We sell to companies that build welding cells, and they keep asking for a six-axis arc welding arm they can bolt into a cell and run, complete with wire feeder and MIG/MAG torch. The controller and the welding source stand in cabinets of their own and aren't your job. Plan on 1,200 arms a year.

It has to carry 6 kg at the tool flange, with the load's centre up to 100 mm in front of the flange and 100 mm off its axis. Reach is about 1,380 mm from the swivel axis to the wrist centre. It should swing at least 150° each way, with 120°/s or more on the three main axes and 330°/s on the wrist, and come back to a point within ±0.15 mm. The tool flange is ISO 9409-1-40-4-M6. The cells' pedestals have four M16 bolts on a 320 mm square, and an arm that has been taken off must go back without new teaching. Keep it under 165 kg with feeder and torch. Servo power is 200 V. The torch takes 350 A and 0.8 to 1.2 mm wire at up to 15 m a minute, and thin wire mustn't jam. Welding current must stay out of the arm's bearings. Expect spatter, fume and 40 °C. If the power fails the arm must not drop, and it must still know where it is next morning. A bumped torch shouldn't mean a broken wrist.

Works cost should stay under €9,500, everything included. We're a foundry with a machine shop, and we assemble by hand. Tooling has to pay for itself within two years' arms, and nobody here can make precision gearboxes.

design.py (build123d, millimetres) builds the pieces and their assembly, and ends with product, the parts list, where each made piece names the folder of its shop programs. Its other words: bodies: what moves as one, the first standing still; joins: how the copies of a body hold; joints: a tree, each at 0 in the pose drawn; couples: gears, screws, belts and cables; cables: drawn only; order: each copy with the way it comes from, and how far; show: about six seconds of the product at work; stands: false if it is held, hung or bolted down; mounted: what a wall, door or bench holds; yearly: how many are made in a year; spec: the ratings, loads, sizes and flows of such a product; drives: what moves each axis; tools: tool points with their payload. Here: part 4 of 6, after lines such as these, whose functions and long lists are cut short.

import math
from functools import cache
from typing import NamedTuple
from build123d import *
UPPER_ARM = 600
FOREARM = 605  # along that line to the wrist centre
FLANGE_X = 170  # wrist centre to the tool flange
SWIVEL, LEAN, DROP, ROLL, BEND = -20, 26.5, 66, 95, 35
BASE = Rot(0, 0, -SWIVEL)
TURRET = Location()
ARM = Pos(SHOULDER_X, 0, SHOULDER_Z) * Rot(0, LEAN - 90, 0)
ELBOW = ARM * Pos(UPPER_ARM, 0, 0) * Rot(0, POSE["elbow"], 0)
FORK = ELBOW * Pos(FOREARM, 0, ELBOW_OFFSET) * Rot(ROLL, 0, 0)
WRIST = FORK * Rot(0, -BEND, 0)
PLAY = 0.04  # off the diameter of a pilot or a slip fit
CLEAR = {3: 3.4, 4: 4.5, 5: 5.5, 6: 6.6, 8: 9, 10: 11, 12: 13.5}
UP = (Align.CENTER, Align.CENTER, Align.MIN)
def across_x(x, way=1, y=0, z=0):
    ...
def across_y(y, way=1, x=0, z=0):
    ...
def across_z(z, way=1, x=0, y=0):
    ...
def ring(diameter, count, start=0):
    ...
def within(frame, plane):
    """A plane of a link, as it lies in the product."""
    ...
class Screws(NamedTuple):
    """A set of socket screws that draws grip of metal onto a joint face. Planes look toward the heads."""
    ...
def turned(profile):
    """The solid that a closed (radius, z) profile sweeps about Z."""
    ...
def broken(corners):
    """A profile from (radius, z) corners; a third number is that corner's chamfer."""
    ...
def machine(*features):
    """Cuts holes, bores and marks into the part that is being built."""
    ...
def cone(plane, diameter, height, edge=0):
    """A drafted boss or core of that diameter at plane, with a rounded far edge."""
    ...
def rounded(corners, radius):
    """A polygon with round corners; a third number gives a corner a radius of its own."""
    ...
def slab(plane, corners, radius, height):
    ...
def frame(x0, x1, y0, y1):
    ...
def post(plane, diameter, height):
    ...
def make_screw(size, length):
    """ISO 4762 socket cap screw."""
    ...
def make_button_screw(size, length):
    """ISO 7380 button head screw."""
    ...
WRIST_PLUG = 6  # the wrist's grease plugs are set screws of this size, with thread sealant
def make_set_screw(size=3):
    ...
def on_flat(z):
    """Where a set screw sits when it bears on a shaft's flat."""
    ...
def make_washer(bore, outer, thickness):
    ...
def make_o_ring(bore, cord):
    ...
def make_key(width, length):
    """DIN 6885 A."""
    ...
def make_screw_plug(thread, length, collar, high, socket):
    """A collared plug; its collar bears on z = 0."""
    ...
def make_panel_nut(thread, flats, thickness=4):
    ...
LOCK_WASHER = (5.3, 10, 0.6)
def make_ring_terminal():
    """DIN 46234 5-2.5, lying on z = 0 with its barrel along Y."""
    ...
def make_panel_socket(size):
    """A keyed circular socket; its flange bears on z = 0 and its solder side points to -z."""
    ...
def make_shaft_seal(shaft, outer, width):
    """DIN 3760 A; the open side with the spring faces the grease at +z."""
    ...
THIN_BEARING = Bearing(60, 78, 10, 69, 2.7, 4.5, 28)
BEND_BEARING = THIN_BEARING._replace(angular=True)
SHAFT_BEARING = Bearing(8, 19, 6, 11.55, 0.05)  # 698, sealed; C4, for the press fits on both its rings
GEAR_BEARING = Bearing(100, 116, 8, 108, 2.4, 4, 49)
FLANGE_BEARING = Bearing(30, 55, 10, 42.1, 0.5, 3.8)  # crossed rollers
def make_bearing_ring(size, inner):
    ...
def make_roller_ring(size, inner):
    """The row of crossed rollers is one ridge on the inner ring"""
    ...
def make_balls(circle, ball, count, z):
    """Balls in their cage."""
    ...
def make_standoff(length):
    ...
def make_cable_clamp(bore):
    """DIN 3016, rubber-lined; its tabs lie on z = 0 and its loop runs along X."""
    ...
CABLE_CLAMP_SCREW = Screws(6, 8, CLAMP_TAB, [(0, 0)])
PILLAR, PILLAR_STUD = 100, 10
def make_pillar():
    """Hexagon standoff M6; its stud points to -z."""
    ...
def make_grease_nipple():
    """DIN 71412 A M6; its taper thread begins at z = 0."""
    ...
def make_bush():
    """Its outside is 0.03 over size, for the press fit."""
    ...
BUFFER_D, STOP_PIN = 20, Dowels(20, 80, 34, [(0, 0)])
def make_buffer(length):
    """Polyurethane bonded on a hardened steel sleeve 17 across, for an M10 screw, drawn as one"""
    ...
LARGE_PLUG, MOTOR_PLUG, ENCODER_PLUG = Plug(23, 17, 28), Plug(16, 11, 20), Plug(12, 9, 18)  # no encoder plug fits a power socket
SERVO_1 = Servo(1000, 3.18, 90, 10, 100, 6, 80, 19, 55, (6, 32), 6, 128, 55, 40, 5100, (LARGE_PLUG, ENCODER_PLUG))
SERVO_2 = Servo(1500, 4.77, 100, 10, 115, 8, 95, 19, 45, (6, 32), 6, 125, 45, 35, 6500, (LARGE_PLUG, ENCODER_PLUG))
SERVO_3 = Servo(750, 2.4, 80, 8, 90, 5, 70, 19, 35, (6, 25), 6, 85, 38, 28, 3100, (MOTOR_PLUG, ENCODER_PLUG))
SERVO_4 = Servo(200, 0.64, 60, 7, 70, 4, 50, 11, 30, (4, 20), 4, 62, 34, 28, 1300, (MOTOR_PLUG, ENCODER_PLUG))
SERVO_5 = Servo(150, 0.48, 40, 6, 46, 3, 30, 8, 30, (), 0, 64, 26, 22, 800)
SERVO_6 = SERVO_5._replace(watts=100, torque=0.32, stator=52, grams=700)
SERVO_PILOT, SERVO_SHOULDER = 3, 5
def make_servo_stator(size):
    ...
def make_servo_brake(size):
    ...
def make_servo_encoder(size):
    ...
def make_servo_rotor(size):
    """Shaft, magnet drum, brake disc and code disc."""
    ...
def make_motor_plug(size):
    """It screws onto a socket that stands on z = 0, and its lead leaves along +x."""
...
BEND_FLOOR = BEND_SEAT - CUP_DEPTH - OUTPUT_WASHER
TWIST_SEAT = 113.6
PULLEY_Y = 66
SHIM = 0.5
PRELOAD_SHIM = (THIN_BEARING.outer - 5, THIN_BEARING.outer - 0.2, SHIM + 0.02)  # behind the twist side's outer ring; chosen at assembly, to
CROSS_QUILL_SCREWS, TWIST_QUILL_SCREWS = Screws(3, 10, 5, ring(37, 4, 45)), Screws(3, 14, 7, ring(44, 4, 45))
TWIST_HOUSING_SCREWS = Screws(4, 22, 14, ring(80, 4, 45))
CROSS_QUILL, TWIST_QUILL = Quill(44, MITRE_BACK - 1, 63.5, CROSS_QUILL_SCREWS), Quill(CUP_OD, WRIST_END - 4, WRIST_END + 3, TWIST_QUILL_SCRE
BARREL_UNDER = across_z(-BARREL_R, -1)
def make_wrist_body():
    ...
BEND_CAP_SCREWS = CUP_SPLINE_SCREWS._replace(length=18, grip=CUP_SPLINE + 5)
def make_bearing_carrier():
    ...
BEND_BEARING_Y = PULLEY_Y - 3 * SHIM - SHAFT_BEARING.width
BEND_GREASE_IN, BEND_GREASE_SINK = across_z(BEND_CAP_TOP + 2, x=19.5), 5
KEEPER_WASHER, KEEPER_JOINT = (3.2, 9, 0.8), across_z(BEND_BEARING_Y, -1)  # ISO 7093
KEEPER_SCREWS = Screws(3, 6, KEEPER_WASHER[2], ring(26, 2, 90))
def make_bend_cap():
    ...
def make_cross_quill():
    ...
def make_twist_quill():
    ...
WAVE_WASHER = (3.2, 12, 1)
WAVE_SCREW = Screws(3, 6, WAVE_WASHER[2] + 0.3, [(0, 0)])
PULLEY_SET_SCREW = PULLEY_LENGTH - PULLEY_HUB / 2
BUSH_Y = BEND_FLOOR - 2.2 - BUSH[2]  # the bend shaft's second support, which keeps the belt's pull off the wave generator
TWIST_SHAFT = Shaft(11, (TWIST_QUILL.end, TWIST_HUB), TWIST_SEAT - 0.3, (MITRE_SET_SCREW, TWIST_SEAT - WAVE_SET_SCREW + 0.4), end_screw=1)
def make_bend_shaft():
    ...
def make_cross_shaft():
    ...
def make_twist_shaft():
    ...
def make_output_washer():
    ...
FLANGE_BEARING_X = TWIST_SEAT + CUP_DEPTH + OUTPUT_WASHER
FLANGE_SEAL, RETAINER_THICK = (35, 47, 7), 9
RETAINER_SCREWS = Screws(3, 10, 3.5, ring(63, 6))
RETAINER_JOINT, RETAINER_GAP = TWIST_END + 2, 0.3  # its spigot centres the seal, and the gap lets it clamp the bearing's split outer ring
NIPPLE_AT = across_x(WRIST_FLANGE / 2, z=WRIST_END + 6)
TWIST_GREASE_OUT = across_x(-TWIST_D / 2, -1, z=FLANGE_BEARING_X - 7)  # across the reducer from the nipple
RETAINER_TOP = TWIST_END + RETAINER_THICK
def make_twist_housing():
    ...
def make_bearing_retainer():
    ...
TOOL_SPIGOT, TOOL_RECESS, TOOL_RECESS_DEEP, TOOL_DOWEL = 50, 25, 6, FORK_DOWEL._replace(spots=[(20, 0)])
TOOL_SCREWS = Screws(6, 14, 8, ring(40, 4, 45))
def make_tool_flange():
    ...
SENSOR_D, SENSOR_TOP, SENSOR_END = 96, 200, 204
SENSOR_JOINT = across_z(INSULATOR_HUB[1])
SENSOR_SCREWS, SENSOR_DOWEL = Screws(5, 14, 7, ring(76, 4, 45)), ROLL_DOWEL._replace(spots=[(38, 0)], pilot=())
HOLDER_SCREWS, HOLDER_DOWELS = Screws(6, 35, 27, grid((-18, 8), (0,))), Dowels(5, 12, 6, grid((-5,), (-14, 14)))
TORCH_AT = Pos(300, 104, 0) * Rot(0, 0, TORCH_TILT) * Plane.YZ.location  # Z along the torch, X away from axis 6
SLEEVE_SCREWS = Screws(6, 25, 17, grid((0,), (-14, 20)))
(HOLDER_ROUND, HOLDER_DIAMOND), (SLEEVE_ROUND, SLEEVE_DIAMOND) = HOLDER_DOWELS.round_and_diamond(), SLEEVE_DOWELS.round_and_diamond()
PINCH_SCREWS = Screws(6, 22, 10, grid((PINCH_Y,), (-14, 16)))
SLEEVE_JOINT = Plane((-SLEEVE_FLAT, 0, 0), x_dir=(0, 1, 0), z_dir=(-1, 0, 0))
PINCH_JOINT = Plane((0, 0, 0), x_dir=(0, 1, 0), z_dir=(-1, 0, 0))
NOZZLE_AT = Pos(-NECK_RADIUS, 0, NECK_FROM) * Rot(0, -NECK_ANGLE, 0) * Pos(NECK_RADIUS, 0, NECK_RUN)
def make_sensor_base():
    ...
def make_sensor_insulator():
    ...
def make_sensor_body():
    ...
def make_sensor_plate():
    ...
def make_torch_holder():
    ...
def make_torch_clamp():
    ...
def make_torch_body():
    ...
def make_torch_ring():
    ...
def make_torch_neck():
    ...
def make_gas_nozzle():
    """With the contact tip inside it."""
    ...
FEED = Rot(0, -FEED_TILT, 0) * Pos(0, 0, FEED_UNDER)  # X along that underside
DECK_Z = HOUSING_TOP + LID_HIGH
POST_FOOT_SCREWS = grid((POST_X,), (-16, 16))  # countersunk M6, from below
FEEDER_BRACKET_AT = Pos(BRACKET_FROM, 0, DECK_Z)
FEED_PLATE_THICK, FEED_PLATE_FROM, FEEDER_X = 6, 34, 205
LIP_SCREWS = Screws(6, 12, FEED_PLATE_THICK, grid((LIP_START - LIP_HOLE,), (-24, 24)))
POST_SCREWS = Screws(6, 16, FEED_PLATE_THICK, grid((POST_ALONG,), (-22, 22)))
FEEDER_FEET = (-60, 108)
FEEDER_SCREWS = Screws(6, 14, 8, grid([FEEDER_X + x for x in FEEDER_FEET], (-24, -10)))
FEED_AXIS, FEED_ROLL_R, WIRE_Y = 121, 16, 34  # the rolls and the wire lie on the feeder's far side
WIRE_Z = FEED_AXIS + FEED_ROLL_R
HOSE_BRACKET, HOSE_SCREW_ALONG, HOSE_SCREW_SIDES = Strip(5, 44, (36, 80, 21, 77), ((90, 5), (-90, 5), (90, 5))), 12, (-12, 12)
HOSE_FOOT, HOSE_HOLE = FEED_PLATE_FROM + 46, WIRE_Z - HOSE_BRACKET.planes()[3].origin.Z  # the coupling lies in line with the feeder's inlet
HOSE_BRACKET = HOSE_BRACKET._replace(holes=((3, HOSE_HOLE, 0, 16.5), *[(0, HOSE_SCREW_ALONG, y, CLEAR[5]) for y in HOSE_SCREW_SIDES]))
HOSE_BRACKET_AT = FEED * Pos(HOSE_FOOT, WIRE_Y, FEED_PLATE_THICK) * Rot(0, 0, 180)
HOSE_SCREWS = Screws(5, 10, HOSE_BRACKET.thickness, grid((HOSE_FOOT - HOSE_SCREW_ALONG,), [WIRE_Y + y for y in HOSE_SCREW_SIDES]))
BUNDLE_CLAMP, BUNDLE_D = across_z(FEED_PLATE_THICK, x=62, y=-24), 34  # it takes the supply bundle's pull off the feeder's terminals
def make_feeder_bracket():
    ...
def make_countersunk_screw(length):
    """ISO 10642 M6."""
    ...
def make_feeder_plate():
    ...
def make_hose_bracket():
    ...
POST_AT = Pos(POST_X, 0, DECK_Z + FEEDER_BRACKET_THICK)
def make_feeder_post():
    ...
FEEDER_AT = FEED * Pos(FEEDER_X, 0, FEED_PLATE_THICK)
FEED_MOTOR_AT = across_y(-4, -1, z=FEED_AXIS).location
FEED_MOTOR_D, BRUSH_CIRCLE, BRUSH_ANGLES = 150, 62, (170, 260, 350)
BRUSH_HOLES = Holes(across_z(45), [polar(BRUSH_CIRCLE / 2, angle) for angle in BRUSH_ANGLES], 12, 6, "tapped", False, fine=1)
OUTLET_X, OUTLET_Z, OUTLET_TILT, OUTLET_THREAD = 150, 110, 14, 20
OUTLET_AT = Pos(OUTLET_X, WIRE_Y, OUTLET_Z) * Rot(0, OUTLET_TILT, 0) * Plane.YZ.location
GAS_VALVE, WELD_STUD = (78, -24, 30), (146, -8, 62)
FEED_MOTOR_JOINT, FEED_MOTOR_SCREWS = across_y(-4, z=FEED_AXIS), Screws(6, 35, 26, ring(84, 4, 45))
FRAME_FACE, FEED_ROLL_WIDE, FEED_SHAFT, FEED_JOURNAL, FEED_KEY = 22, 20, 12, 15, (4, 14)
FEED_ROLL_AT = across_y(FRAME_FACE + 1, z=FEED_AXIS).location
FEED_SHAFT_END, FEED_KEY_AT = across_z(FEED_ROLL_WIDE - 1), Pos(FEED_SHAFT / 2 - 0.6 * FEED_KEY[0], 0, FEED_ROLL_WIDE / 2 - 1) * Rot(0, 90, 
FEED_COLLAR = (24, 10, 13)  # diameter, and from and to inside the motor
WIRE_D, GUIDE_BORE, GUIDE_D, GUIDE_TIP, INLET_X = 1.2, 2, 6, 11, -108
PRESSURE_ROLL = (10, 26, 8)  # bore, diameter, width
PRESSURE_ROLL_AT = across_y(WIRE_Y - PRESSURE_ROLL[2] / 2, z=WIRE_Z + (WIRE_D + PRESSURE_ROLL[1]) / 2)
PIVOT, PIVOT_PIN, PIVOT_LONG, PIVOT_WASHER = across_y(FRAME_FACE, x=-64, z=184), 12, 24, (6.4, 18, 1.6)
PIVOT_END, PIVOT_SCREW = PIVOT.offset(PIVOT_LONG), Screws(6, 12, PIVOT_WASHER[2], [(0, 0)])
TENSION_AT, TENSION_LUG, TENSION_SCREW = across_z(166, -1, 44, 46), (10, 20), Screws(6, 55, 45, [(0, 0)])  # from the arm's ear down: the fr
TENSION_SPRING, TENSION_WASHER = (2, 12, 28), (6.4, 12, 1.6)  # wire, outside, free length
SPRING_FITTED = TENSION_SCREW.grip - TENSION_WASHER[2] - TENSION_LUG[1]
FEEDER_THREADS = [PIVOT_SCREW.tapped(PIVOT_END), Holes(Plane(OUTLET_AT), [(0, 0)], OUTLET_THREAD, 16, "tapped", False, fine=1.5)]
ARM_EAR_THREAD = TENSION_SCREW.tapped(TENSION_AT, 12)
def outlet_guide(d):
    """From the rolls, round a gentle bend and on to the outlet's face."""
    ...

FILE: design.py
def make_feeder_frame():
    inlet = across_x(INLET_X, y=WIRE_Y, z=WIRE_Z)
    with BuildPart() as body:
        for x in FEEDER_FEET:
            add(slab(Plane.XY, frame(x - 12, x + 12, -32, 30), 5, FEEDER_SCREWS.grip))
        add(slab(across_y(FRAME_FACE, -1), [(-72, 2), (-46, 2), (-30, 34), (45, 34), (60, 14), (92, 14, 2), (98, 2, 2), (120, 2), (122, 48), (140, 52), (140, 135), (60, 158), (20, 178), (-40, 184), (-54, 196), (-76, 196), (-82, 168), (-98, 150), (-98, 95), (-72, 60)], 8, 12))
        add(slab(across_y(12, -1), [(-45, 60), (135, 56), (135, 112), (-45, 150)], 14, 16))  # the web that carries the welding current
        add(post(across_y(12, -1, z=FEED_AXIS), 116, 16))
        add(OUTLET_AT * turned(broken([(0, -26), (21, -26, 2), (21, 0, 1), (0, 0)])))
        add([post(inlet, 26, 50), post(inlet, GUIDE_D, -GUIDE_TIP - INLET_X), outlet_guide(GUIDE_D)])
        add(post(PIVOT, PIVOT_PIN - PLAY, PIVOT_LONG))
        add(slab(TENSION_AT.offset(TENSION_LUG[0]), frame(-8, 8, -8, TENSION_AT.origin.Y - FRAME_FACE + 4), 4, TENSION_LUG[1] - TENSION_LUG[0]))
        add(slab(across_z(GAS_VALVE[2] - 16, x=GAS_VALVE[0], y=GAS_VALVE[1]), frame(-16, 16, -12, 36), 3, 30))
        add(post(across_y(0, -1, WELD_STUD[0] - 22, WELD_STUD[2] + 8), 12, 22))
        add([post(inlet, GUIDE_BORE, -INLET_X), outlet_guide(GUIDE_BORE), post(FEED_MOTOR_JOINT, FEED_JOURNAL + 1, FEED_MOTOR_SCREWS.grip), post(TENSION_AT, CLEAR[6], TENSION_LUG[1])], mode=Mode.SUBTRACT)
        machine(FEEDER_SCREWS.clear(across_z(0, x=-FEEDER_X)), FEED_MOTOR_SCREWS.clear(FEED_MOTOR_JOINT), *FEEDER_THREADS)
    return body.part


def make_feeder_motor():
    """A flat print motor: screwed rim, pressed shell, and a raised plate for the brushes."""
    r = FEED_MOTOR_D / 2
    with BuildPart() as motor:
        with BuildSketch(Plane.XZ):
            add(rounded([(0, 0), (r - 10, 0), (r - 10, 14), (r, 14, 1), (r, 23, 2), (r - 11, 23), (r - 12, 39, 7), (0, 41)], 0))
        revolve(axis=Axis.Z)
        with BuildSketch(Plane.XY.offset(38)):
            Circle(25)
            with Locations(*BRUSH_HOLES.spots):
                Circle(14)
        extrude(amount=7)
        add(cone(across_z(45), 24, 6, 4))
        with Locations((0, 0, 23)), PolarLocations(r - 5.5, 8, 15):
            Cylinder(3.5, 3, align=UP)
        d, low, high = FEED_COLLAR
        add([post(Plane.XY, FEED_JOURNAL + PLAY, low), post(across_z(low - 0.05), d + 1, high - low + 0.1)], mode=Mode.SUBTRACT)
        machine(FEED_MOTOR_SCREWS.tapped(across_z(0, -1)), BRUSH_HOLES)
    return motor.part


def make_brush_cap():
    with BuildPart() as cap:
        add([cone(Plane.XY, 20, 10, 3), post(across_z(0, -1), BRUSH_HOLES.d, BRUSH_HOLES.depth - 1)])
    return cap.part


def make_feeder_shaft():
    """The geared motor's output; the feed roll bears on its shoulder at z = 0."""
    r, back, end = FEED_SHAFT / 2 - 0.005, FEED_MOTOR_AT.position.Y - FEED_ROLL_AT.position.Y, FEED_SHAFT_END.origin.Z
    collar, low, high = FEED_COLLAR
    with BuildPart() as rod:
        add(turned(broken([(0, back - high), (collar / 2, back - high), (collar / 2, back - low), (FEED_JOURNAL / 2, back - low), (FEED_JOURNAL / 2, 0), (r, 0), (r, end, 0.5), (0, end)])))
        add(FEED_KEY_AT * make_key(*FEED_KEY), mode=Mode.SUBTRACT)
        machine(END_SCREW.tapped(FEED_SHAFT_END))
    return rod.part


def make_feed_roll():
    """Grooved for 0.8 to 1.2 mm wire."""
    r, wire, deep = FEED_ROLL_R, WIRE_Y - FEED_ROLL_AT.position.Y, 0.85
    with BuildPart() as roll:
        add(turned(broken([(0, 0), (r, 0, 1), (r, wire - deep), (r - deep, wire), (r, wire + deep), (r, FEED_ROLL_WIDE, 1), (0, FEED_ROLL_WIDE)])))
        add(keyed_bore(FEED_SHAFT, FEED_KEY[0], FEED_ROLL_WIDE), mode=Mode.SUBTRACT)
    return roll.part


def make_pressure_arm():
    """The lever that carries the pressure roll on a stud, with an ear for the tension screw and a handle to lift it."""
    (bore, _, wide), face, axle = PRESSURE_ROLL, FRAME_FACE + 0.2, PRESSURE_ROLL_AT.origin
    with BuildPart() as arm:
        add(slab(across_y(34, -1), [(-84, 158), (-60, 160), (-22, 166), (44, 166), (44, 190), (-70, 200), (-84, 186)], 5, 34 - face))
        add(post(PIVOT.offset(0.2), 20, PIVOT_LONG - 0.4))
        add(slab(across_y(axle.Y - 1, -1), frame(-9, 9, axle.Z - 8, 175), 8, axle.Y - 1 - face))
        add(PRESSURE_ROLL_AT.location * turned([(0, -1), (bore / 2 + 2, -1), (bore / 2 + 2, -0.1), (bore / 2 - PLAY / 2, -0.1), (bore / 2 - PLAY / 2, wide + 0.1), (bore / 2 + 2, wide + 0.1), (bore / 2 + 2, wide + 2), (0, wide + 2)]))
        add(slab(TENSION_AT.offset(-ARM_EAR_THREAD.depth), frame(-8, 6, -8, 16), 4, ARM_EAR_THREAD.depth))
        add(Pos(-84, 28, 176) * Rot(0, -80, 0) * turned(broken([(0, -4), (5, -4), (5, 14), (11, 14, 2), (11, 32, 3), (0, 32)])))
        add(Pos(40, 28, 184) * Rot(0, 72, 0) * turned(broken([(0, 0), (5.5, 0), (5.5, 26), (10, 26, 1), (10, 56, 2), (5, 56), (4, 74, 1), (0, 74)])))
        add(post(PIVOT, PIVOT_PIN, PIVOT_LONG), mode=Mode.SUBTRACT)
        machine(ARM_EAR_THREAD)
    return arm.part


def make_pressure_roll():
    bore, outer, wide = PRESSURE_ROLL
    return turned(broken([(bore / 2, 0), (outer / 2, 0, 0.3), (outer / 2, wide, 0.3), (bore / 2, wide)]))


def make_tension_spring():
    wire, outer, _ = TENSION_SPRING
    return make_washer(outer - 2 * wire, outer, SPRING_FITTED)


TORCH_PLUG_LONG, BRANCH_Z = 200, 135


def make_torch_plug():
    """The torch cable's central plug, with the branch for its trigger leads."""
    with BuildPart() as plug:
        with BuildSketch(Plane.XZ):
            add(rounded([(GUIDE_BORE / 2, -12), (OUTLET_THREAD / 2, -12, 1), (OUTLET_THREAD / 2, 0), (14, 0), (14, 18), (20, 20, 2), (21, 66), (24.5, 66, 1), (24.5, 74, 1), (22, 74), (20, 130), (21.5, 132), (21.5, 165, 2), (17, 168), (15, TORCH_PLUG_LONG, 2), (GUIDE_BORE / 2, TORCH_PLUG_LONG)], 0))
        revolve(axis=Axis.Z)
        add(cone(across_y(GUIDE_D, 1, z=BRANCH_Z), 24, 40 - GUIDE_D, 3))
    return plug.part


COUPLING_AT = HOSE_BRACKET_AT * HOSE_BRACKET.planes()[3].location * Pos(HOSE_HOLE, 0, 0) * Rot(180, 0, 0)
COUPLING_LONG = 100


def make_hose_coupling():
    """Quick coupling of the wire conduit; its collar bears on z = 0."""
    return turned(broken([(1.5, -14), (8, -14, 0.8), (8, 0), (13, 0), (13, 6, 1), (9, 6), (9, 20), (16, 22, 1), (16, 38, 1), (15, 38), (15, 42), (17, 42, 1), (17, COUPLING_LONG, 1.5), (1.5, COUPLING_LONG)]))


SUPPLY_PLUG = (52, 110)  # diameter, length


@cache
def make_supply_plug():
    """The far end of a hose package; the hose leaves at z = 0."""
    r, long = SUPPLY_PLUG[0] / 2, SUPPLY_PLUG[1]
    return turned(broken([(0, 0), (r - 3, 0, 1), (r, -20), (r, 25 - long, 2), (r - 6, 25 - long), (r - 6, 10 - long, 1), (6, 10 - long), (6, -long, 1), (0, -long)]))


# ---------------------------------------------------------------- Where the drives lie in the product
def mesh(gear, angle):
    """Turns a pinion so that it has a gap toward angle."""
    return Rot(0, 0, angle + 180 / gear.teeth)


SWIVEL_CARRIER = BASE * REDUCER_1_AT
SHOULDER_CARRIER, ELBOW_CARRIER = (ARM * across_y(-HUB_Y, -1, x).location for x in (0, UPPER_ARM))
ARM_CARRIERS = ((SHOULDER_CARRIER, REDUCER_2), (ELBOW_CARRIER, REDUCER_3))
ELBOW_CASE, ROLL_CASE, TUBE_AT = ELBOW * REDUCER_3_AT, ELBOW * HOLLOW_AT, ELBOW * TUBE_JOINT.location
ROLLED = FORK * across_x(HOUSING_NOSE - FOREARM).location  # as the tube, but turning with the fork
ROLL_INPUT = ROLL_CASE * Rot(0, 0, MOTOR_4_ANGLE)
ROLL_PULLEY_AT = ROLL_INPUT * across_z(HOLLOW_END, -1).location
CHEEK = {side: FORK * across_y(0, side).location for side in (-1, 1)}  # Z outward through the bend's and the twist's cheek
BARREL = {side: WRIST * across_y(0, side).location for side in (-1, 1)}  # the same, turning with the wrist
NECK = WRIST * across_x(0).location
TWIST_INPUT = NECK * mesh(MITRE, -BEND)
TWIST_CUP = across_z(TWIST_SEAT, -1).location
TORCH, FEEDER = WRIST * TORCH_AT, ELBOW * FEEDER_AT
PANEL, REAR, SENSOR_SOCKET = BASE * BOX_FACE.location, ELBOW * REAR_FACE.location, ELBOW * SENSOR_PORT.location
EARTHS = [PANEL * Pos(*EARTH_STUD.spots[0]) * Rot(0, 180, -90), BASE * BASE_EARTH.location]

MOTOR_1 = MOTOR_1_AT
MOTOR_2 = REDUCER_2_AT * Pos(0, 0, motor_level(REDUCER_2, SERVO_2)) * Rot(0, 0, 180)
MOTOR_3 = ELBOW_CASE * Pos(0, 0, motor_level(REDUCER_3, SERVO_3)) * Rot(0, 0, 90)
MOTOR_4 = ELBOW * MOTOR_4_AT
SLIDES = [CHEEK[-1] * Pos(MOTOR_5_X, 0, CHEEK_FLOOR), CHEEK[1] * Pos(MOTOR_6_X, 0, CHEEK_FLOOR)]
MOTOR_5, MOTOR_6 = SLIDES[0] * Rot(0, 0, 180), SLIDES[1]
ROTOR_1, ROTOR_4 = MOTOR_1 * mesh(SWIVEL_PINION, 90), MOTOR_4 * Rot(0, 0, MOTOR_4_ANGLE - 90)
WRIST_ROTORS = [slide * Rot(0, 0, 180 / PULLEY_TEETH) for slide in SLIDES]
PULLEYS = [*(CHEEK[side] * Pos(0, 0, PULLEY_Y) for side in (-1, 1)), *(rotor * across_z(PULLEY_Y + 2 * PULLEY_BELT - CHEEK_FLOOR, -1).location for rotor in WRIST_ROTORS)]
MITRES = [CHEEK[1], TWIST_INPUT]
WAVES = [CHEEK[-1] * Pos(0, 0, BEND_SEAT), TWIST_INPUT * TWIST_CUP]
TWIST_SHAFT_END = within(TWIST_INPUT, TWIST_SHAFT.end_face)
ROLL_BEARING, BEND_BEARINGS = TUBE_AT * Pos(0, 0, ROLL_BEARING_Z), [CHEEK[side] * Pos(0, 0, WRIST_BEARING_Y) for side in (-1, 1)]
SHAFT_BEARINGS = [CHEEK[-1] * Pos(0, 0, BEND_BEARING_Y), *(at * Pos(0, 0, z) for at, quill in zip(MITRES, (CROSS_QUILL, TWIST_QUILL)) for z in quill.bearings)]
OUTPUT_WASHERS = [BARREL[-1] * Pos(0, 0, BEND_FLOOR), NECK * across_z(FLANGE_BEARING_X, -1).location]
SWIVEL_BUFFER, NEAR_HUB = across_z(STOP_BOSS, -1, x=-STOP_RADIUS), across_y(-HUB_Y, -1)
ARM_BUFFERS = [link * NEAR_HUB.location * Pos(*spot) for link, spots in ((TURRET, SHOULDER_STOPS), (ELBOW, ELBOW_STOPS)) for spot in spots]
HARNESS_CLAMP, FEEDER_CLAMP = BASE * PILLAR_AT.offset(PILLAR).location, ELBOW * FEED * BUNDLE_CLAMP.location
FITTINGS = [across_y(-HUB_Y, -1, *PORT).location, ELBOW * ELBOW_PORT_FACE.location]
GREASE_PLUGS = [
    GREASE_OUT_1[0].location, *(ARM * ARM_FACE.location * Pos(x, 0, -PLUG_SINK[1]) for x in (0, UPPER_ARM)), GREASE_OUT_1[1].location, GREASE_OUT_2.location, ELBOW * GREASE_OUT_3.location, BASE * GREASE_IN_1.location,
]
WRIST_PLUGS = [CHEEK[-1] * BEND_GREASE_IN.location, WRIST * BARREL_UNDER.offset(-0.3).location, NECK * TWIST_GREASE_OUT.offset(-0.3).location]
POWER_PLUGS, ENCODER_PLUGS = zip(*[
    [motor * socket * Rot(0, 0, turn) for socket, turn in zip(size.sockets, turns)]
    for motor, size, turns in ((MOTOR_1, SERVO_1, (180, 215)), (MOTOR_2, SERVO_2, (90, 90)), (MOTOR_3, SERVO_3, (180, 145)), (MOTOR_4, SERVO_4, (35, 0)))
])
FLAT_PLUGS = [MOTOR_5 * SERVO_5.sockets[0], MOTOR_6 * SERVO_6.sockets[0]]
LEAD_BUSH_AT = ROLLED * Pos(0, 0, ROLL_SHAFT_END + ROLL_FLANGE_SCREWS.grip)
FEED_ROLL = FEEDER * FEED_ROLL_AT
SUPPLY_PLUGS = [across_x(-1000, 1, y, d / 2).location for y, d in ((-160, SUPPLY_PLUG[0]), (-70, SUPPLY_PLUG[0]))]  # on the floor, toward the welding source and the wire drum
MIDDLE = ((0, 0),)


def cranks(at, size):
    return [at * Pos(*spot) * make_cycloid_crank(size) for spot in ring(size.crank_circle, 3)]


def discs(at, size):
    return [at * Pos(0, 0, z + 0.2) * make_cycloid_disc(size) for z in size.levels[2:4]]


def main_balls(at, size):
    return [at * Pos(0, 0, z) * make_balls(size.carrier + 4, MAIN_BALL, size.carrier // 5, 0) for z in size.races]


def ring_washers(at, size):
    washer = RING_WASHERS[size.carrier_screws.size]
    return [seat * Pos(0, 0, -washer[2]) * make_washer(*washer) for seat in size.carrier_screws.seats(within(at, across_z(size.face)))]


def bearing_balls(size):
    return make_balls(size.split, size.ball, size.balls, size.width / 2)


def case_o_ring(size):
    return Pos(0, 0, o_ring_groove(size)[1]) * make_o_ring(o_ring_groove(size)[0], CORD)


def face_o_ring(size):
    return Pos(0, 0, size.face - GROOVE[0] / 2) * make_o_ring(face_ring_bore(size), CORD)


class Fixing(NamedTuple):
    """A set of screws on a joint face of the product, and the body that carries them. All but the zinc plated ones are grade 12.9. They and the set screws go in with thread locker."""

    body: str
    joint: Plane
    screws: Screws
    finish: str = "blackened steel"
    standard: str = "ISO4762"


def pinion_screw(body, rotor, size, length):
    return Fixing(body, within(rotor, across_z(size.motor.reach)), Screws(size.motor.end_screw, length, size.washer[2] + 1, MIDDLE))


def input_gear_screw(body, rotor, size, motor):
    grip = size.levels[1] - 0.5 - motor_level(size, motor) - motor.reach
    return Fixing(body, within(rotor, across_z(motor.reach)), Screws(motor.end_screw, 22, grip, MIDDLE))


RED, DARK_RED, GREY = "#d9452b paint", "#6e2620 paint", "#3b3d40 paint"
BEHIND = across_z(0, -1)  # the joint face of a motor, as its screws see it
FIXINGS = {
    "Base screw": Fixing("base", within(BASE, across_z(WELL_FLOOR, -1)), REDUCER_1.carrier_screws),
    "Pipe screw": Fixing("base", within(BASE, across_z(CEILING, -1)), PIPE_SCREWS),
    "Connector plate screw": Fixing("base", Plane(PANEL), PLATE_SCREWS),
    "Battery cover screw": Fixing("base", Plane(PANEL), BATTERY_SCREWS),
    "Harness clamp screw": Fixing("base", Plane(HARNESS_CLAMP), CABLE_CLAMP_SCREW),
    "Earth stud": Fixing("base", Plane(PANEL), EARTH_STUD, "zinc steel"),
    "Base earth screw": Fixing("base", Plane(EARTHS[1]), BASE_EARTH_SCREW, "zinc steel"),
    "Standoff screw": Fixing("base", Plane(PANEL * Pos(0, BOARD_Z)), Screws(3, 6, PLATE_SCREWS.grip, BOARD_HOLES)),
    "Board screw": Fixing("base", Plane(BASE * BOARD_AT), Screws(3, 5, BOARD_THICK, BOARD_HOLES)),
    "Pointer screw": Fixing("base", Plane(BASE * POINTER_AT), POINTER_SCREWS),
    "Swivel case screw": Fixing("turret", Plane(REDUCER_1_AT), REDUCER_1.case_screws),
    "Centre gear screw": Fixing("centre gear", across_z(DISC_Z - SUN_TOP), GEAR_SCREWS),
    "Swivel pinion screw": pinion_screw("swivel rotor", ROTOR_1, PINION_1, 16),
    "Swivel motor screw": Fixing("turret", within(MOTOR_1, BEHIND), MOTOR_1_SCREWS),
    "Shoulder motor screw": Fixing("turret", within(MOTOR_2, BEHIND), MOTOR_2_SCREWS),
    "Shoulder case screw": Fixing("turret", Plane(REDUCER_2_AT), REDUCER_2.case_screws),
    "Shoulder input screw": input_gear_screw("shoulder rotor", MOTOR_2, REDUCER_2, SERVO_2),
    "Swivel buffer screw": Fixing("turret", SWIVEL_BUFFER, LONG_BUFFER),
    "Shoulder buffer screw": Fixing("turret", NEAR_HUB, SHORT_BUFFER._replace(spots=SHOULDER_STOPS)),
    "Turret cover screw": Fixing("turret", SLOPE, COVER_SCREWS),
    "Shoulder ring screw": Fixing("arm", within(SHOULDER_CARRIER, across_z(REDUCER_2.face)), SHOULDER_RING, RED),
    "Elbow ring screw": Fixing("arm", within(ELBOW_CARRIER, across_z(REDUCER_3.face)), ELBOW_RING, RED),
    "Saddle screw": Fixing("arm", within(ARM, ARM_FACE), CLAMP_SCREWS, "zinc steel", "ISO7380"),
    "Elbow motor screw": Fixing("elbow", within(MOTOR_3, BEHIND), MOTOR_3_SCREWS),
    "Elbow case screw": Fixing("elbow", Plane(ELBOW_CASE), REDUCER_3.case_screws),
    "Elbow input screw": input_gear_screw("elbow rotor", MOTOR_3, REDUCER_3, SERVO_3),
    "Elbow buffer screw": Fixing("elbow", within(ELBOW, NEAR_HUB), SHORT_BUFFER._replace(spots=ELBOW_STOPS)),
    "Motor cap screw": Fixing("elbow", within(ELBOW, across_y(CAP_Y)), CAP_SCREWS),
    "Rear plate screw": Fixing("elbow", Plane(REAR), REAR_SCREWS),
    "Plug block screw": Fixing("elbow", within(ELBOW, across_z(HOUSING_TOP)), JUNCTION_SCREWS),
    "Roll bracket screw": Fixing("elbow", within(ELBOW, EAR_JOINT), BRACKET_SCREWS),
    "Roll motor screw": Fixing("elbow", within(MOTOR_4, BEHIND), MOTOR_4_SCREWS),
    "Roll motor pulley screw": Fixing("roll rotor", within(ROTOR_4, across_z(SERVO_4.reach)), END_SCREW),
    "Roll pulley screw": Fixing("roll input", Plane(ROLL_PULLEY_AT), ROLL_PULLEY_SCREWS),
    "Roll case screw": Fixing("elbow", Plane(ROLL_CASE), HOLLOW_CASE_SCREWS),
    "Tube screw": Fixing("elbow", Plane(TUBE_AT), TUBE_SCREWS),
    "Lid screw": Fixing("elbow", within(ELBOW, across_z(HOUSING_TOP)), LID_SCREWS),
    "Roll shaft screw": Fixing("fork", within(ROLLED, across_z(ROLL_SHAFT_Z)), ROLL_SHAFT_SCREWS),
    "Roll flange screw": Fixing("fork", within(ROLLED, across_z(ROLL_SHAFT_END)), ROLL_FLANGE_SCREWS),
    "Fork screw": Fixing("fork", within(FORK, FORK_JOINT), FORK_SCREWS),
    "Bend carrier screw": Fixing("fork", within(CHEEK[-1], across_z(CARRIER_SEAT)), CARRIER_SCREWS),
    "Twist carrier screw": Fixing("fork", within(CHEEK[1], across_z(CARRIER_SEAT)), CARRIER_SCREWS),

    "Bend cap screw": Fixing("fork", within(CHEEK[-1], across_z(BEND_SEAT)), BEND_CAP_SCREWS),
    "Keeper screw": Fixing("fork", within(CHEEK[-1], KEEPER_JOINT), KEEPER_SCREWS),
    "Bend motor screw": Fixing("fork", within(MOTOR_5, BEHIND), MOTOR_5_SCREWS),
    "Twist motor screw": Fixing("fork", within(MOTOR_6, BEHIND), MOTOR_5_SCREWS),
    "Bend slide screw": Fixing("fork", Plane(SLIDES[0]), SLIDE_SCREWS),
    "Twist slide screw": Fixing("fork", Plane(SLIDES[1]), SLIDE_SCREWS),
    "Bend cover screw": Fixing("fork", within(CHEEK[-1], across_z(CHEEK_OUT)), CHEEK_SCREWS),
    "Twist cover screw": Fixing("fork", within(CHEEK[1], across_z(CHEEK_OUT)), CHEEK_SCREWS),
    "Twist shaft screw": Fixing("twist input", TWIST_SHAFT_END, WAVE_SCREW),
    "Bend boss screw": Fixing("wrist", Plane(OUTPUT_WASHERS[0]), CUP_BOSS_SCREWS),
    "Cross quill screw": Fixing("wrist", within(BARREL[1], across_z(CROSS_QUILL.seat)), CROSS_QUILL_SCREWS),
    "Twist quill screw": Fixing("wrist", within(NECK, across_z(TWIST_QUILL.seat)), TWIST_QUILL_SCREWS),
    "Twist spline screw": Fixing("wrist", Plane(NECK * TWIST_CUP), CUP_SPLINE_SCREWS),
    "Twist housing screw": Fixing("wrist", within(NECK, across_z(WRIST_END)), TWIST_HOUSING_SCREWS),
    "Retainer screw": Fixing("wrist", within(NECK, across_z(RETAINER_JOINT)), RETAINER_SCREWS),
    "Twist boss screw": Fixing("tool", Plane(OUTPUT_WASHERS[1]), CUP_BOSS_SCREWS),
    "Tool screw": Fixing("tool", within(NECK, across_z(FLANGE_X)), TOOL_SCREWS),
    "Sensor screw": Fixing("tool", within(NECK, SENSOR_JOINT), SENSOR_SCREWS),
    "Holder screw": Fixing("tool", within(NECK, across_z(SENSOR_END)), HOLDER_SCREWS),
    "Torch clamp screw": Fixing("tool", within(TORCH, SLEEVE_JOINT), SLEEVE_SCREWS),
    "Pinch screw": Fixing("tool", within(TORCH, PINCH_JOINT), PINCH_SCREWS),
    "Feeder bracket screw": Fixing("elbow", within(ELBOW, across_z(DECK_Z)), FEEDER_BRACKET_SCREWS),
    "Lip screw": Fixing("elbow", Plane(ELBOW * FEED), LIP_SCREWS),
    "Post screw": Fixing("elbow", Plane(ELBOW * FEED), POST_SCREWS),
    "Feeder screw": Fixing("elbow", within(ELBOW * FEED, across_z(FEED_PLATE_THICK)), FEEDER_SCREWS),
    "Feeder motor screw": Fixing("elbow", within(FEEDER, FEED_MOTOR_JOINT), FEED_MOTOR_SCREWS, "zinc steel"),
    "Feed roll screw": Fixing("feed roll", within(FEED_ROLL, FEED_SHAFT_END), END_SCREW, "zinc steel"),
    "Pivot screw": Fixing("elbow", within(FEEDER, PIVOT_END), PIVOT_SCREW, "zinc steel"),
    "Bundle clamp screw": Fixing("elbow", Plane(FEEDER_CLAMP), CABLE_CLAMP_SCREW),
    "Hose bracket screw": Fixing("elbow", within(ELBOW * FEED, across_z(FEED_PLATE_THICK)), HOSE_SCREWS),
}


def screwed(name):
    _, joint, screws, _, standard = FIXINGS[name]
    return [seat * {"ISO4762": make_screw, "ISO7380": make_button_screw}[standard](screws.size, screws.length) for seat in screws.seats(joint)]


if __name__ == "__main__":
    assembly = Compound(children=[
        BASE * make_base(),  # Base-1
        BASE * Pos(0, 0, CEILING) * make_cable_pipe(),  # Cable pipe-1
        BASE * Pos(0, 0, CEILING + GROOVE[0] / 2) * make_o_ring(PIPE_D, CORD),  # Pipe O-ring-1
        BASE * PILLAR_AT.location * make_pillar(),  # Pillar-1
        HARNESS_CLAMP * make_cable_clamp(HARNESS_D),  # Harness clamp-1
        PANEL * make_connector_plate(),  # Connector plate-1
        PANEL * make_battery_cover(),  # Battery cover-1
        PANEL * Pos(*BASE_SOCKETS[POWER_SOCKET], PLATE_SCREWS.grip) * make_panel_socket(POWER_SOCKET),  # Machine power socket-1
        PANEL * Pos(*BASE_SOCKETS[POWER_SOCKET], -4) * make_panel_nut(POWER_SOCKET.thread, POWER_SOCKET.flats),  # Machine power socket nut-1
        PANEL * Pos(*BASE_SOCKETS[SIGNAL_SOCKET], PLATE_SCREWS.grip) * make_panel_socket(SIGNAL_SOCKET),  # Machine cable socket-1
        PANEL * Pos(*BASE_SOCKETS[SIGNAL_SOCKET], -4) * make_panel_nut(SIGNAL_SOCKET.thread, SIGNAL_SOCKET.flats),  # Machine cable socket nut-1
        *[PANEL * Pos(x, BOARD_Z + y, -STANDOFF) * make_standoff(STANDOFF) for x, y in BOARD_HOLES],  # Standoff
        *[at * make_washer(*LOCK_WASHER) for at in EARTHS],  # Earth lock washer
        *[at * Pos(0, 0, LOCK_WASHER[2]) * make_ring_terminal() for at in EARTHS],  # Earth terminal
        EARTHS[0] * Pos(0, 0, LUG_STACK) * make_panel_nut(5, 8, 4.7),  # Earth nut-1
        BASE * BOARD_AT * make_battery_board(),  # Battery board-1
        BASE * POINTER_AT * make_zero_pointer(),  # Zero pointer-1
        *[*STOP_PIN.pins(within(BASE, STOP_PAD)), *STOP_PINS.pins(within(ARM, STOP_PIN_ROOT))],  # Stop pin

        REDUCER_1_AT * make_cycloid_case(REDUCER_1),  # Swivel reducer case-1
        SWIVEL_CARRIER * make_cycloid_carrier(REDUCER_1),  # Swivel reducer carrier-1
        *cranks(SWIVEL_CARRIER, REDUCER_1),  # Swivel reducer crank
        *discs(SWIVEL_CARRIER, REDUCER_1),  # Swivel reducer disc
        *main_balls(SWIVEL_CARRIER, REDUCER_1),  # Swivel reducer balls
        REDUCER_1_AT * make_hollow_sun(),  # Swivel reducer sun-1
        REDUCER_1_AT * case_o_ring(REDUCER_1),  # Swivel O-ring-1
        SWIVEL_CARRIER * face_o_ring(REDUCER_1),  # Swivel face O-ring-1
        Pos(0, 0, CENTRE_GEAR_Z) * make_centre_gear(),  # Centre gear-1
        Pos(0, 0, CHAMBER_TOP) * make_bearing_ring(GEAR_BEARING, False),  # Gear bearing outer ring-1
        Pos(0, 0, CHAMBER_TOP) * make_bearing_ring(GEAR_BEARING, True),  # Gear bearing inner ring-1
        Pos(0, 0, CHAMBER_TOP) * bearing_balls(GEAR_BEARING),  # Gear bearing balls-1
        TURRET * make_turret(),  # Turret-1
        SLOPE.location * make_turret_cover(),  # Turret cover-1
        across_z(PIPE_SEAL_TOP, -1).location * make_shaft_seal(*PIPE_SEAL),  # Pipe seal-1
        MOTOR_1 * make_servo_stator(SERVO_1),  # Swivel motor stator-1
        MOTOR_1 * make_servo_brake(SERVO_1),  # Swivel motor brake-1
        MOTOR_1 * make_servo_encoder(SERVO_1),  # Swivel motor encoder-1
        ROTOR_1 * make_servo_rotor(SERVO_1),  # Swivel motor rotor-1
        ROTOR_1 * Pos(0, 0, SERVO_SHOULDER) * make_swivel_pinion(),  # Swivel pinion-1
        ROTOR_1 * Pos(0, 0, SERVO_SHOULDER + PINION_1.seat) * make_washer(*PINION_1.washer),  # Swivel pinion washer-1
        *[at * size.key_place * make_key(*size.key) for at, size in ((ROTOR_1, SERVO_1), (MOTOR_2, SERVO_2))],  # Long key
        SWIVEL_BUFFER.location * make_buffer(LONG_BUFFER.grip),  # Long buffer-1
        *[at * make_buffer(SHORT_BUFFER.grip) for at in ARM_BUFFERS],  # Short buffer
        *[at * make_conduit_fitting() for at in FITTINGS],  # Conduit fitting
        *[at * make_screw_plug(10, 8, 14, 3, 5) for at in GREASE_PLUGS],  # Grease plug
        across_y(SPARE_PORT_Y, -1, *SPARE_PORT).location * make_screw_plug(SPARE_THREAD, 10, 31, 7, 8),  # Port cap-1
        LEAD_PORT.location * make_grommet(),  # Grommet-1
        *[at * make_motor_plug(LARGE_PLUG) for at in POWER_PLUGS[:2]],  # Large motor plug
        *[at * make_motor_plug(MOTOR_PLUG) for at in POWER_PLUGS[2:]],  # Motor plug
        *[at * make_motor_plug(ENCODER_PLUG) for at in ENCODER_PLUGS],  # Encoder plug

        REDUCER_2_AT * make_cycloid_case(REDUCER_2),  # Shoulder reducer case-1
        SHOULDER_CARRIER * make_cycloid_carrier(REDUCER_2),  # Shoulder reducer carrier-1
        *cranks(SHOULDER_CARRIER, REDUCER_2),  # Shoulder reducer crank
        *discs(SHOULDER_CARRIER, REDUCER_2),  # Shoulder reducer disc
        *main_balls(SHOULDER_CARRIER, REDUCER_2),  # Shoulder reducer balls
        MOTOR_2 * Pos(0, 0, -motor_level(REDUCER_2, SERVO_2)) * make_input_gear(REDUCER_2, SERVO_2),  # Shoulder reducer input gear-1
        REDUCER_2_AT * case_o_ring(REDUCER_2),  # Shoulder O-ring-1
        SHOULDER_CARRIER * face_o_ring(REDUCER_2),  # Shoulder face O-ring-1
        *[at * Pos(0, 0, SERVO_SHOULDER + 1) * make_shaft_seal(*MOTOR_SEAL) for at in (MOTOR_2, MOTOR_3)],  # Motor seal
        MOTOR_2 * make_servo_stator(SERVO_2),  # Shoulder motor stator-1
        MOTOR_2 * make_servo_brake(SERVO_2),  # Shoulder motor brake-1
        MOTOR_2 * make_servo_encoder(SERVO_2),  # Shoulder motor encoder-1
        MOTOR_2 * make_servo_rotor(SERVO_2),  # Shoulder motor rotor-1
        ARM * make_upper_arm(),  # Upper arm-1
        *[pin for at, size in ARM_CARRIERS for pin in size.dowels.pins(within(at, across_z(size.face)))],  # Arm dowel
        *ring_washers(SHOULDER_CARRIER, REDUCER_2),  # Shoulder ring washer
        *ring_washers(ELBOW_CARRIER, REDUCER_3),  # Elbow ring washer
        *[ARM * ARM_FACE.location * Pos(x, -SADDLE_HALF) * Rot(0, 0, 90) * make_saddle_clamp() for x in CLAMP_STATIONS],  # Saddle clamp

        ELBOW_CASE * make_cycloid_case(REDUCER_3),  # Elbow reducer case-1
        ELBOW_CARRIER * make_cycloid_carrier(REDUCER_3),  # Elbow reducer carrier-1
        *cranks(ELBOW_CARRIER, REDUCER_3),  # Elbow reducer crank
        *discs(ELBOW_CARRIER, REDUCER_3),  # Elbow reducer disc
        *main_balls(ELBOW_CARRIER, REDUCER_3),  # Elbow reducer balls
        MOTOR_3 * Pos(0, 0, -motor_level(REDUCER_3, SERVO_3)) * make_input_gear(REDUCER_3, SERVO_3),  # Elbow reducer input gear-1
        ELBOW_CASE * case_o_ring(REDUCER_3),  # Elbow O-ring-1
        ELBOW_CARRIER * face_o_ring(REDUCER_3),  # Elbow face O-ring-1
        MOTOR_3 * make_servo_stator(SERVO_3),  # Elbow motor stator-1
        MOTOR_3 * make_servo_brake(SERVO_3),  # Elbow motor brake-1
        MOTOR_3 * make_servo_encoder(SERVO_3),  # Elbow motor encoder-1
        MOTOR_3 * make_servo_rotor(SERVO_3),  # Elbow motor rotor-1
        MOTOR_3 * SERVO_3.key_place * make_key(*SERVO_3.key),  # Elbow key-1
        ELBOW * make_elbow_housing(),  # Elbow housing-1
        ELBOW * across_y(CAP_Y).location * make_motor_cap(),  # Motor cap-1
        ELBOW * Pos(0, 0, HOUSING_TOP) * make_elbow_lid(),  # Elbow lid-1
        ELBOW * Pos(JUNCTION_X, 0, HOUSING_TOP) * make_plug_block(),  # Plug block-1
        REAR * make_rear_plate(),  # Rear plate-1
        REAR * Pos(*STOP_BUTTON, REAR_SCREWS.grip) * make_stop_button(),  # Stop button-1
        REAR * Pos(*STOP_BUTTON, -4) * make_panel_nut(22, 26),  # Stop button nut-1
        REAR * Pos(*SERVICE_SOCKET, REAR_SCREWS.grip) * make_panel_socket(SMALL_SOCKET),  # Service socket-1
        REAR * Pos(*SERVICE_SOCKET, -4) * make_panel_nut(SMALL_SOCKET.thread, SMALL_SOCKET.flats),  # Service socket nut-1
        SENSOR_SOCKET * make_panel_socket(SMALL_SOCKET),  # Sensor socket-1
        SENSOR_SOCKET * make_sensor_plug(),  # Sensor plug-1

        MOTOR_4 * Rot(0, 0, -90) * make_roll_motor_bracket(),  # Roll motor bracket-1
        *[ELBOW * Pos(x, y, HOUSING_TOP) * make_washer(*EAR_SHIM) for x, y in BRACKET_SCREWS.spots],  # Roll bracket shim
        *[ELBOW * EAR_JOINT.location * Pos(x, y, EAR_HIGH) * make_washer(*EAR_WASHER) for x, y in BRACKET_SCREWS.spots],  # Roll bracket washer
        MOTOR_4 * make_servo_stator(SERVO_4),  # Roll motor stator-1
        MOTOR_4 * make_servo_brake(SERVO_4),  # Roll motor brake-1
        MOTOR_4 * make_servo_encoder(SERVO_4),  # Roll motor encoder-1
        ROTOR_4 * make_servo_rotor(SERVO_4),  # Roll motor rotor-1
        ROTOR_4 * SERVO_4.key_place * make_key(*SERVO_4.key),  # Roll key-1
        ROTOR_4 * Pos(0, 0, SERVO_SHOULDER) * make_roll_motor_pulley(),  # Roll motor pulley-1
        *[at * Pos(0, 0, z) * make_washer(*END_WASHER) for at, z in ((ROTOR_4, SERVO_4.reach + 1), (FEED_ROLL, FEED_ROLL_WIDE))],  # End washer
        ROLL_PULLEY_AT * make_roll_pulley(),  # Roll pulley-1
        ROLL_PULLEY_AT * Pos(0, 0, ROLL_BELT_Z) * Rot(0, 0, 180) * make_belt(HTD_5M, ROLL_BELT),  # Roll belt-1
        ROLL_INPUT * make_hollow_input(),  # Roll reducer input-1
        ROLL_CASE * make_hollow_housing(),  # Roll reducer housing-1
        ROLLED * Pos(0, 0, HOLLOW_X - HOUSING_NOSE) * make_hollow_output(),  # Roll reducer output-1
        TUBE_AT * make_forearm_tube(),  # Forearm tube-1
        TUBE_AT * across_z(TUBE_LENGTH - 0.5, -1).location * make_shaft_seal(*ROLL_SEAL),  # Roll seal-1
        ROLLED * make_roll_shaft(),  # Roll shaft-1
        ROLLED * make_cable_liner(),  # Cable liner-1
        ROLLED * make_roll_flange(),  # Roll flange-1
        *ROLL_DOWEL.pins(within(ROLLED, across_z(ROLL_SHAFT_Z))),  # Roll dowel
        LEAD_BUSH_AT * make_lead_bush(),  # Lead bush-1
        ROLL_BEARING * make_bearing_ring(THIN_BEARING, False),  # Thin bearing outer ring-1
        ROLL_BEARING * make_bearing_ring(THIN_BEARING, True),  # Thin bearing inner ring-1
        ROLL_BEARING * bearing_balls(THIN_BEARING),  # Thin bearing balls-1
        *[*FORK_DOWEL.pins(within(ROLLED, across_z(ROLL_FACE))), *TOOL_DOWEL.pins(within(NECK, across_z(FLANGE_X)))],  # Dowel

        FORK * make_fork(),  # Fork-1
        *[CHEEK[side] * Pos(0, 0, CHEEK_OUT) * make_cheek_cover() for side in (-1, 1)],  # Cheek cover
        *[CHEEK[side] * make_bearing_carrier() for side in (-1, 1)],  # Bearing carrier
        *[at * make_motor_slide() for at in SLIDES],  # Motor slide
        MOTOR_5 * make_servo_stator(SERVO_5),  # Bend motor stator-1
        MOTOR_5 * make_servo_brake(SERVO_5),  # Bend motor brake-1
        MOTOR_5 * make_servo_encoder(SERVO_5),  # Bend motor encoder-1
        WRIST_ROTORS[0] * make_servo_rotor(SERVO_5),  # Bend motor rotor-1
        MOTOR_6 * make_servo_stator(SERVO_6),  # Twist motor stator-1
        MOTOR_6 * make_servo_brake(SERVO_6),  # Twist motor brake-1
        MOTOR_6 * make_servo_encoder(SERVO_6),  # Twist motor encoder-1
        WRIST_ROTORS[1] * make_servo_rotor(SERVO_6),  # Twist motor rotor-1
        FLAT_PLUGS[0] * make_flat_plug(),  # Bend motor plug-1
        FLAT_PLUGS[1] * make_flat_plug(),  # Twist motor plug-1
        *[at * make_pulley() for at in PULLEYS],  # Pulley
        *[at * on_flat(PULLEY_SET_SCREW) * make_set_screw() for at in PULLEYS],  # Pulley set screw
        PULLEYS[0] * Pos(0, 0, PULLEY_BELT) * make_belt(HTD_3M, BEND_BELT),  # Bend belt-1
        PULLEYS[1] * Pos(0, 0, PULLEY_BELT) * make_belt(HTD_3M, TWIST_BELT),  # Twist belt-1
        CHEEK[-1] * make_bend_cap(),  # Bend cap-1
        *[CHEEK[-1] * KEEPER_JOINT.location * Pos(*spot) * make_washer(*KEEPER_WASHER) for spot in KEEPER_SCREWS.spots],  # Keeper washer
        CHEEK[-1] * make_bend_shaft(),  # Bend shaft-1
        PULLEYS[0] * Pos(0, 0, -3 * SHIM) * make_washer(SHAFT_D, 11, 3 * SHIM),  # Pulley shim-1
        WAVES[0] * make_circular_spline(),  # Bend circular spline-1
        WAVES[0] * make_wave_generator(),  # Bend wave generator-1
        BARREL[-1] * Pos(0, 0, BEND_SEAT) * make_flexspline(),  # Bend flexspline-1
        *[at * on_flat(WAVE_SET_SCREW) * make_set_screw() for at in WAVES],  # Wave generator set screw
        TWIST_SHAFT_END.offset(WAVE_SCREW.grip - WAVE_WASHER[2]).location * make_washer(*WAVE_WASHER),  # Wave generator washer-1
        *[at * make_output_washer() for at in OUTPUT_WASHERS],  # Output washer
        *[pin for joint in (Plane(OUTPUT_WASHERS[0]), Plane(OUTPUT_WASHERS[1]).offset(-RETAINER_GAP)) for pin in CUP_DOWELS.pins(joint)],  # Boss dowel
        *[at * make_bearing_ring(SHAFT_BEARING, False) for at in SHAFT_BEARINGS],  # Shaft bearing outer ring
        *[at * make_bearing_ring(SHAFT_BEARING, True) for at in SHAFT_BEARINGS],  # Shaft bearing inner ring

        WRIST * make_wrist_body(),  # Wrist body-1
        *[at * make_bearing_ring(BEND_BEARING, False) for at in BEND_BEARINGS],  # Bend bearing outer ring
        *[at * make_bearing_ring(BEND_BEARING, True) for at in BEND_BEARINGS],  # Bend bearing inner ring
        *[at * bearing_balls(BEND_BEARING) for at in BEND_BEARINGS],  # Bend bearing balls
        BEND_BEARINGS[1] * Pos(0, 0, -PRELOAD_SHIM[2]) * make_washer(*PRELOAD_SHIM),  # Preload shim-1
        *[at * make_set_screw(WRIST_PLUG) for at in WRIST_PLUGS],  # Wrist grease plug
        BARREL[-1] * Pos(0, 0, BUSH_Y) * make_bush(),  # Bush-1
        BARREL[1] * make_cross_quill(),  # Cross quill-1
        CHEEK[1] * make_cross_shaft(),  # Cross shaft-1
        NECK * make_twist_quill(),  # Twist quill-1
        TWIST_INPUT * make_twist_shaft(),  # Twist shaft-1
        *[at * make_mitre_gear() for at in MITRES],  # Mitre gear
        *[at * on_flat(MITRE_SET_SCREW) * make_set_screw() for at in MITRES],  # Mitre set screw
        *[at * Pos(0, 0, MITRE_BACK) * make_washer(SHAFT_D, 11, SHIM) for at in MITRES],  # Mitre shim
        NECK * TWIST_CUP * make_circular_spline(),  # Twist circular spline-1
        WAVES[1] * make_wave_generator(),  # Twist wave generator-1
        NECK * TWIST_CUP * make_flexspline(),  # Twist flexspline-1
        NECK * make_twist_housing(),  # Twist housing-1
        NECK * NIPPLE_AT.location * make_grease_nipple(),  # Grease nipple-1
        NECK * Pos(0, 0, FLANGE_BEARING_X) * make_roller_ring(FLANGE_BEARING, False),  # Flange bearing outer ring-1

        NECK * Pos(0, 0, FLANGE_BEARING_X) * make_roller_ring(FLANGE_BEARING, True),  # Flange bearing inner ring-1
        NECK * make_bearing_retainer(),  # Bearing retainer-1
        NECK * across_z(RETAINER_TOP - 0.3, -1).location * make_shaft_seal(*FLANGE_SEAL),  # Flange seal-1
        NECK * make_tool_flange(),  # Tool flange-1

        NECK * make_sensor_base(),  # Shock sensor base-1
        NECK * make_sensor_insulator(),  # Shock sensor insulator-1
        NECK * make_sensor_body(),  # Shock sensor body-1
        NECK * make_sensor_plate(),  # Shock sensor plate-1
        *SENSOR_DOWEL.pins(within(NECK, SENSOR_JOINT)),  # Sensor dowel
        *[*HOLDER_ROUND.pins(within(NECK, across_z(SENSOR_END, -1))), *SLEEVE_ROUND.pins(within(TORCH, SLEEVE_JOINT))],  # Holder dowel
        *[*HOLDER_DIAMOND.pins(within(NECK, across_z(SENSOR_END, -1))), *SLEEVE_DIAMOND.pins(within(TORCH, SLEEVE_JOINT))],  # Holder diamond pin
        WRIST * make_torch_holder(),  # Torch holder-1
        TORCH * make_torch_clamp(),  # Torch clamp-1
        TORCH * make_torch_body(),  # Torch body-1
        TORCH * make_torch_ring(),  # Torch ring-1
        TORCH * make_torch_neck(),  # Torch neck-1
        TORCH * NOZZLE_AT * make_gas_nozzle(),  # Gas nozzle-1

        ELBOW * FEEDER_BRACKET_AT * make_feeder_bracket(),  # Feeder bracket-1
        ELBOW * POST_AT * make_feeder_post(),  # Feeder post-1
        *[ELBOW * across_z(DECK_Z, -1, x, y).location * make_countersunk_screw(16) for x, y in POST_FOOT_SCREWS],  # Post foot screw
        ELBOW * FEED * make_feeder_plate(),  # Feeder plate-1
        ELBOW * HOSE_BRACKET_AT * make_hose_bracket(),  # Hose bracket-1
        FEEDER_CLAMP * make_cable_clamp(BUNDLE_D),  # Bundle clamp-1
        ELBOW * COUPLING_AT * make_hose_coupling(),  # Hose coupling-1
        ELBOW * COUPLING_AT * Pos(0, 0, -HOSE_BRACKET.thickness - 4) * make_panel_nut(16, 22),  # Hose coupling nut-1
        FEEDER * make_feeder_frame(),  # Feeder frame-1
        FEEDER * FEED_MOTOR_AT * make_feeder_motor(),  # Feeder motor-1
        *[FEEDER * FEED_MOTOR_AT * BRUSH_HOLES.plane.location * Pos(*spot) * make_brush_cap() for spot in BRUSH_HOLES.spots],  # Brush cap
        FEED_ROLL * make_feeder_shaft(),  # Feeder shaft-1
        FEED_ROLL * FEED_KEY_AT * make_key(*FEED_KEY),  # Feed roll key-1
        FEED_ROLL * make_feed_roll(),  # Feed roll-1
        FEEDER * make_pressure_arm(),  # Pressure arm-1
        FEEDER * PIVOT_END.location * make_washer(*PIVOT_WASHER),  # Pivot washer-1
        FEEDER * PRESSURE_ROLL_AT.location * make_pressure_roll(),  # Pressure roll-1
        FEEDER * TENSION_AT.offset(TENSION_LUG[1]).location * make_tension_spring(),  # Tension spring-1
        FEEDER * TENSION_AT.offset(TENSION_LUG[1] + SPRING_FITTED).location * make_washer(*TENSION_WASHER),  # Tension washer-1
        FEEDER * TENSION_SCREW.seats(TENSION_AT)[0] * make_screw(*TENSION_SCREW[:2]),  # Tension screw-1
        FEEDER * OUTLET_AT * make_torch_plug(),  # Torch plug-1
        *[at * make_supply_plug() for at in SUPPLY_PLUGS],  # Supply plug

        *screwed("Base screw"),  # Base screw
        *screwed("Pipe screw"),  # Pipe screw
        *screwed("Connector plate screw"),  # Connector plate screw
        *screwed("Battery cover screw"),  # Battery cover screw
        *screwed("Harness clamp screw"),  # Harness clamp screw
        *screwed("Earth stud"),  # Earth stud
        *screwed("Base earth screw"),  # Base earth screw
        *screwed("Standoff screw"),  # Standoff screw
        *screwed("Board screw"),  # Board screw
        *screwed("Pointer screw"),  # Pointer screw
        *screwed("Swivel case screw"),  # Swivel case screw
        *screwed("Centre gear screw"),  # Centre gear screw
        *screwed("Swivel pinion screw"),  # Swivel pinion screw
        *screwed("Swivel motor screw"),  # Swivel motor screw
        *screwed("Shoulder motor screw"),  # Shoulder motor screw
        *screwed("Shoulder case screw"),  # Shoulder case screw
        *screwed("Shoulder input screw"),  # Shoulder input screw
        *screwed("Swivel buffer screw"),  # Swivel buffer screw
        *screwed("Shoulder buffer screw"),  # Shoulder buffer screw
        *screwed("Turret cover screw"),  # Turret cover screw
        *screwed("Shoulder ring screw"),  # Shoulder ring screw
        *screwed("Elbow ring screw"),  # Elbow ring screw
        *screwed("Saddle screw"),  # Saddle screw
        *screwed("Elbow motor screw"),  # Elbow motor screw
        *screwed("Elbow case screw"),  # Elbow case screw
        *screwed("Elbow input screw"),  # Elbow input screw
        *screwed("Elbow buffer screw"),  # Elbow buffer screw
        *screwed("Motor cap screw"),  # Motor cap screw
        *screwed("Rear plate screw"),  # Rear plate screw
        *screwed("Plug block screw"),  # Plug block screw
        *screwed("Roll bracket screw"),  # Roll bracket screw
        *screwed("Roll motor screw"),  # Roll motor screw
        *screwed("Roll motor pulley screw"),  # Roll motor pulley screw
        *screwed("Roll pulley screw"),  # Roll pulley screw
        *screwed("Roll case screw"),  # Roll case screw
        *screwed("Tube screw"),  # Tube screw
        *screwed("Lid screw"),  # Lid screw
        *screwed("Roll shaft screw"),  # Roll shaft screw
        *screwed("Roll flange screw"),  # Roll flange screw
        *screwed("Fork screw"),  # Fork screw
        *screwed("Bend carrier screw"),  # Bend carrier screw
        *screwed("Twist carrier screw"),  # Twist carrier screw
        *screwed("Bend cap screw"),  # Bend cap screw
        *screwed("Keeper screw"),  # Keeper screw
        *screwed("Bend motor screw"),  # Bend motor screw
        *screwed("Twist motor screw"),  # Twist motor screw
        *screwed("Bend slide screw"),  # Bend slide screw
        *screwed("Twist slide screw"),  # Twist slide screw
        *screwed("Bend cover screw"),  # Bend cover screw
        *screwed("Twist cover screw"),  # Twist cover screw
        *screwed("Twist shaft screw"),  # Twist shaft screw
        *screwed("Bend boss screw"),  # Bend boss screw
        *screwed("Cross quill screw"),  # Cross quill screw
        *screwed("Twist quill screw"),  # Twist quill screw
        *screwed("Twist spline screw"),  # Twist spline screw
        *screwed("Twist housing screw"),  # Twist housing screw
        *screwed("Retainer screw"),  # Retainer screw
        *screwed("Twist boss screw"),  # Twist boss screw
        *screwed("Tool screw"),  # Tool screw
        *screwed("Sensor screw"),  # Sensor screw
        *screwed("Holder screw"),  # Holder screw
        *screwed("Torch clamp screw"),  # Torch clamp screw
        *screwed("Pinch screw"),  # Pinch screw
        *screwed("Feeder bracket screw"),  # Feeder bracket screw
        *screwed("Lip screw"),  # Lip screw
        *screwed("Post screw"),  # Post screw
        *screwed("Feeder screw"),  # Feeder screw
        *screwed("Feeder motor screw"),  # Feeder motor screw
        *screwed("Feed roll screw"),  # Feed roll screw
        *screwed("Pivot screw"),  # Pivot screw
        *screwed("Bundle clamp screw"),  # Bundle clamp screw
        *screwed("Hose bracket screw"),  # Hose bracket screw
    ])


# ---------------------------------------------------------------- The product
# Upper arm, elbow housing, forearm tube, fork and wrist body are solution treated and aged to T6 before they are machined.
IRON, CAST_ALLOY, ALLOY, SHEET = "cast iron", "aluminium A356", "aluminium 6061-T6", "mild steel S235"
GEAR_STEEL, SHAFT_STEEL = "alloy steel 42CrMo4", "steel C45"
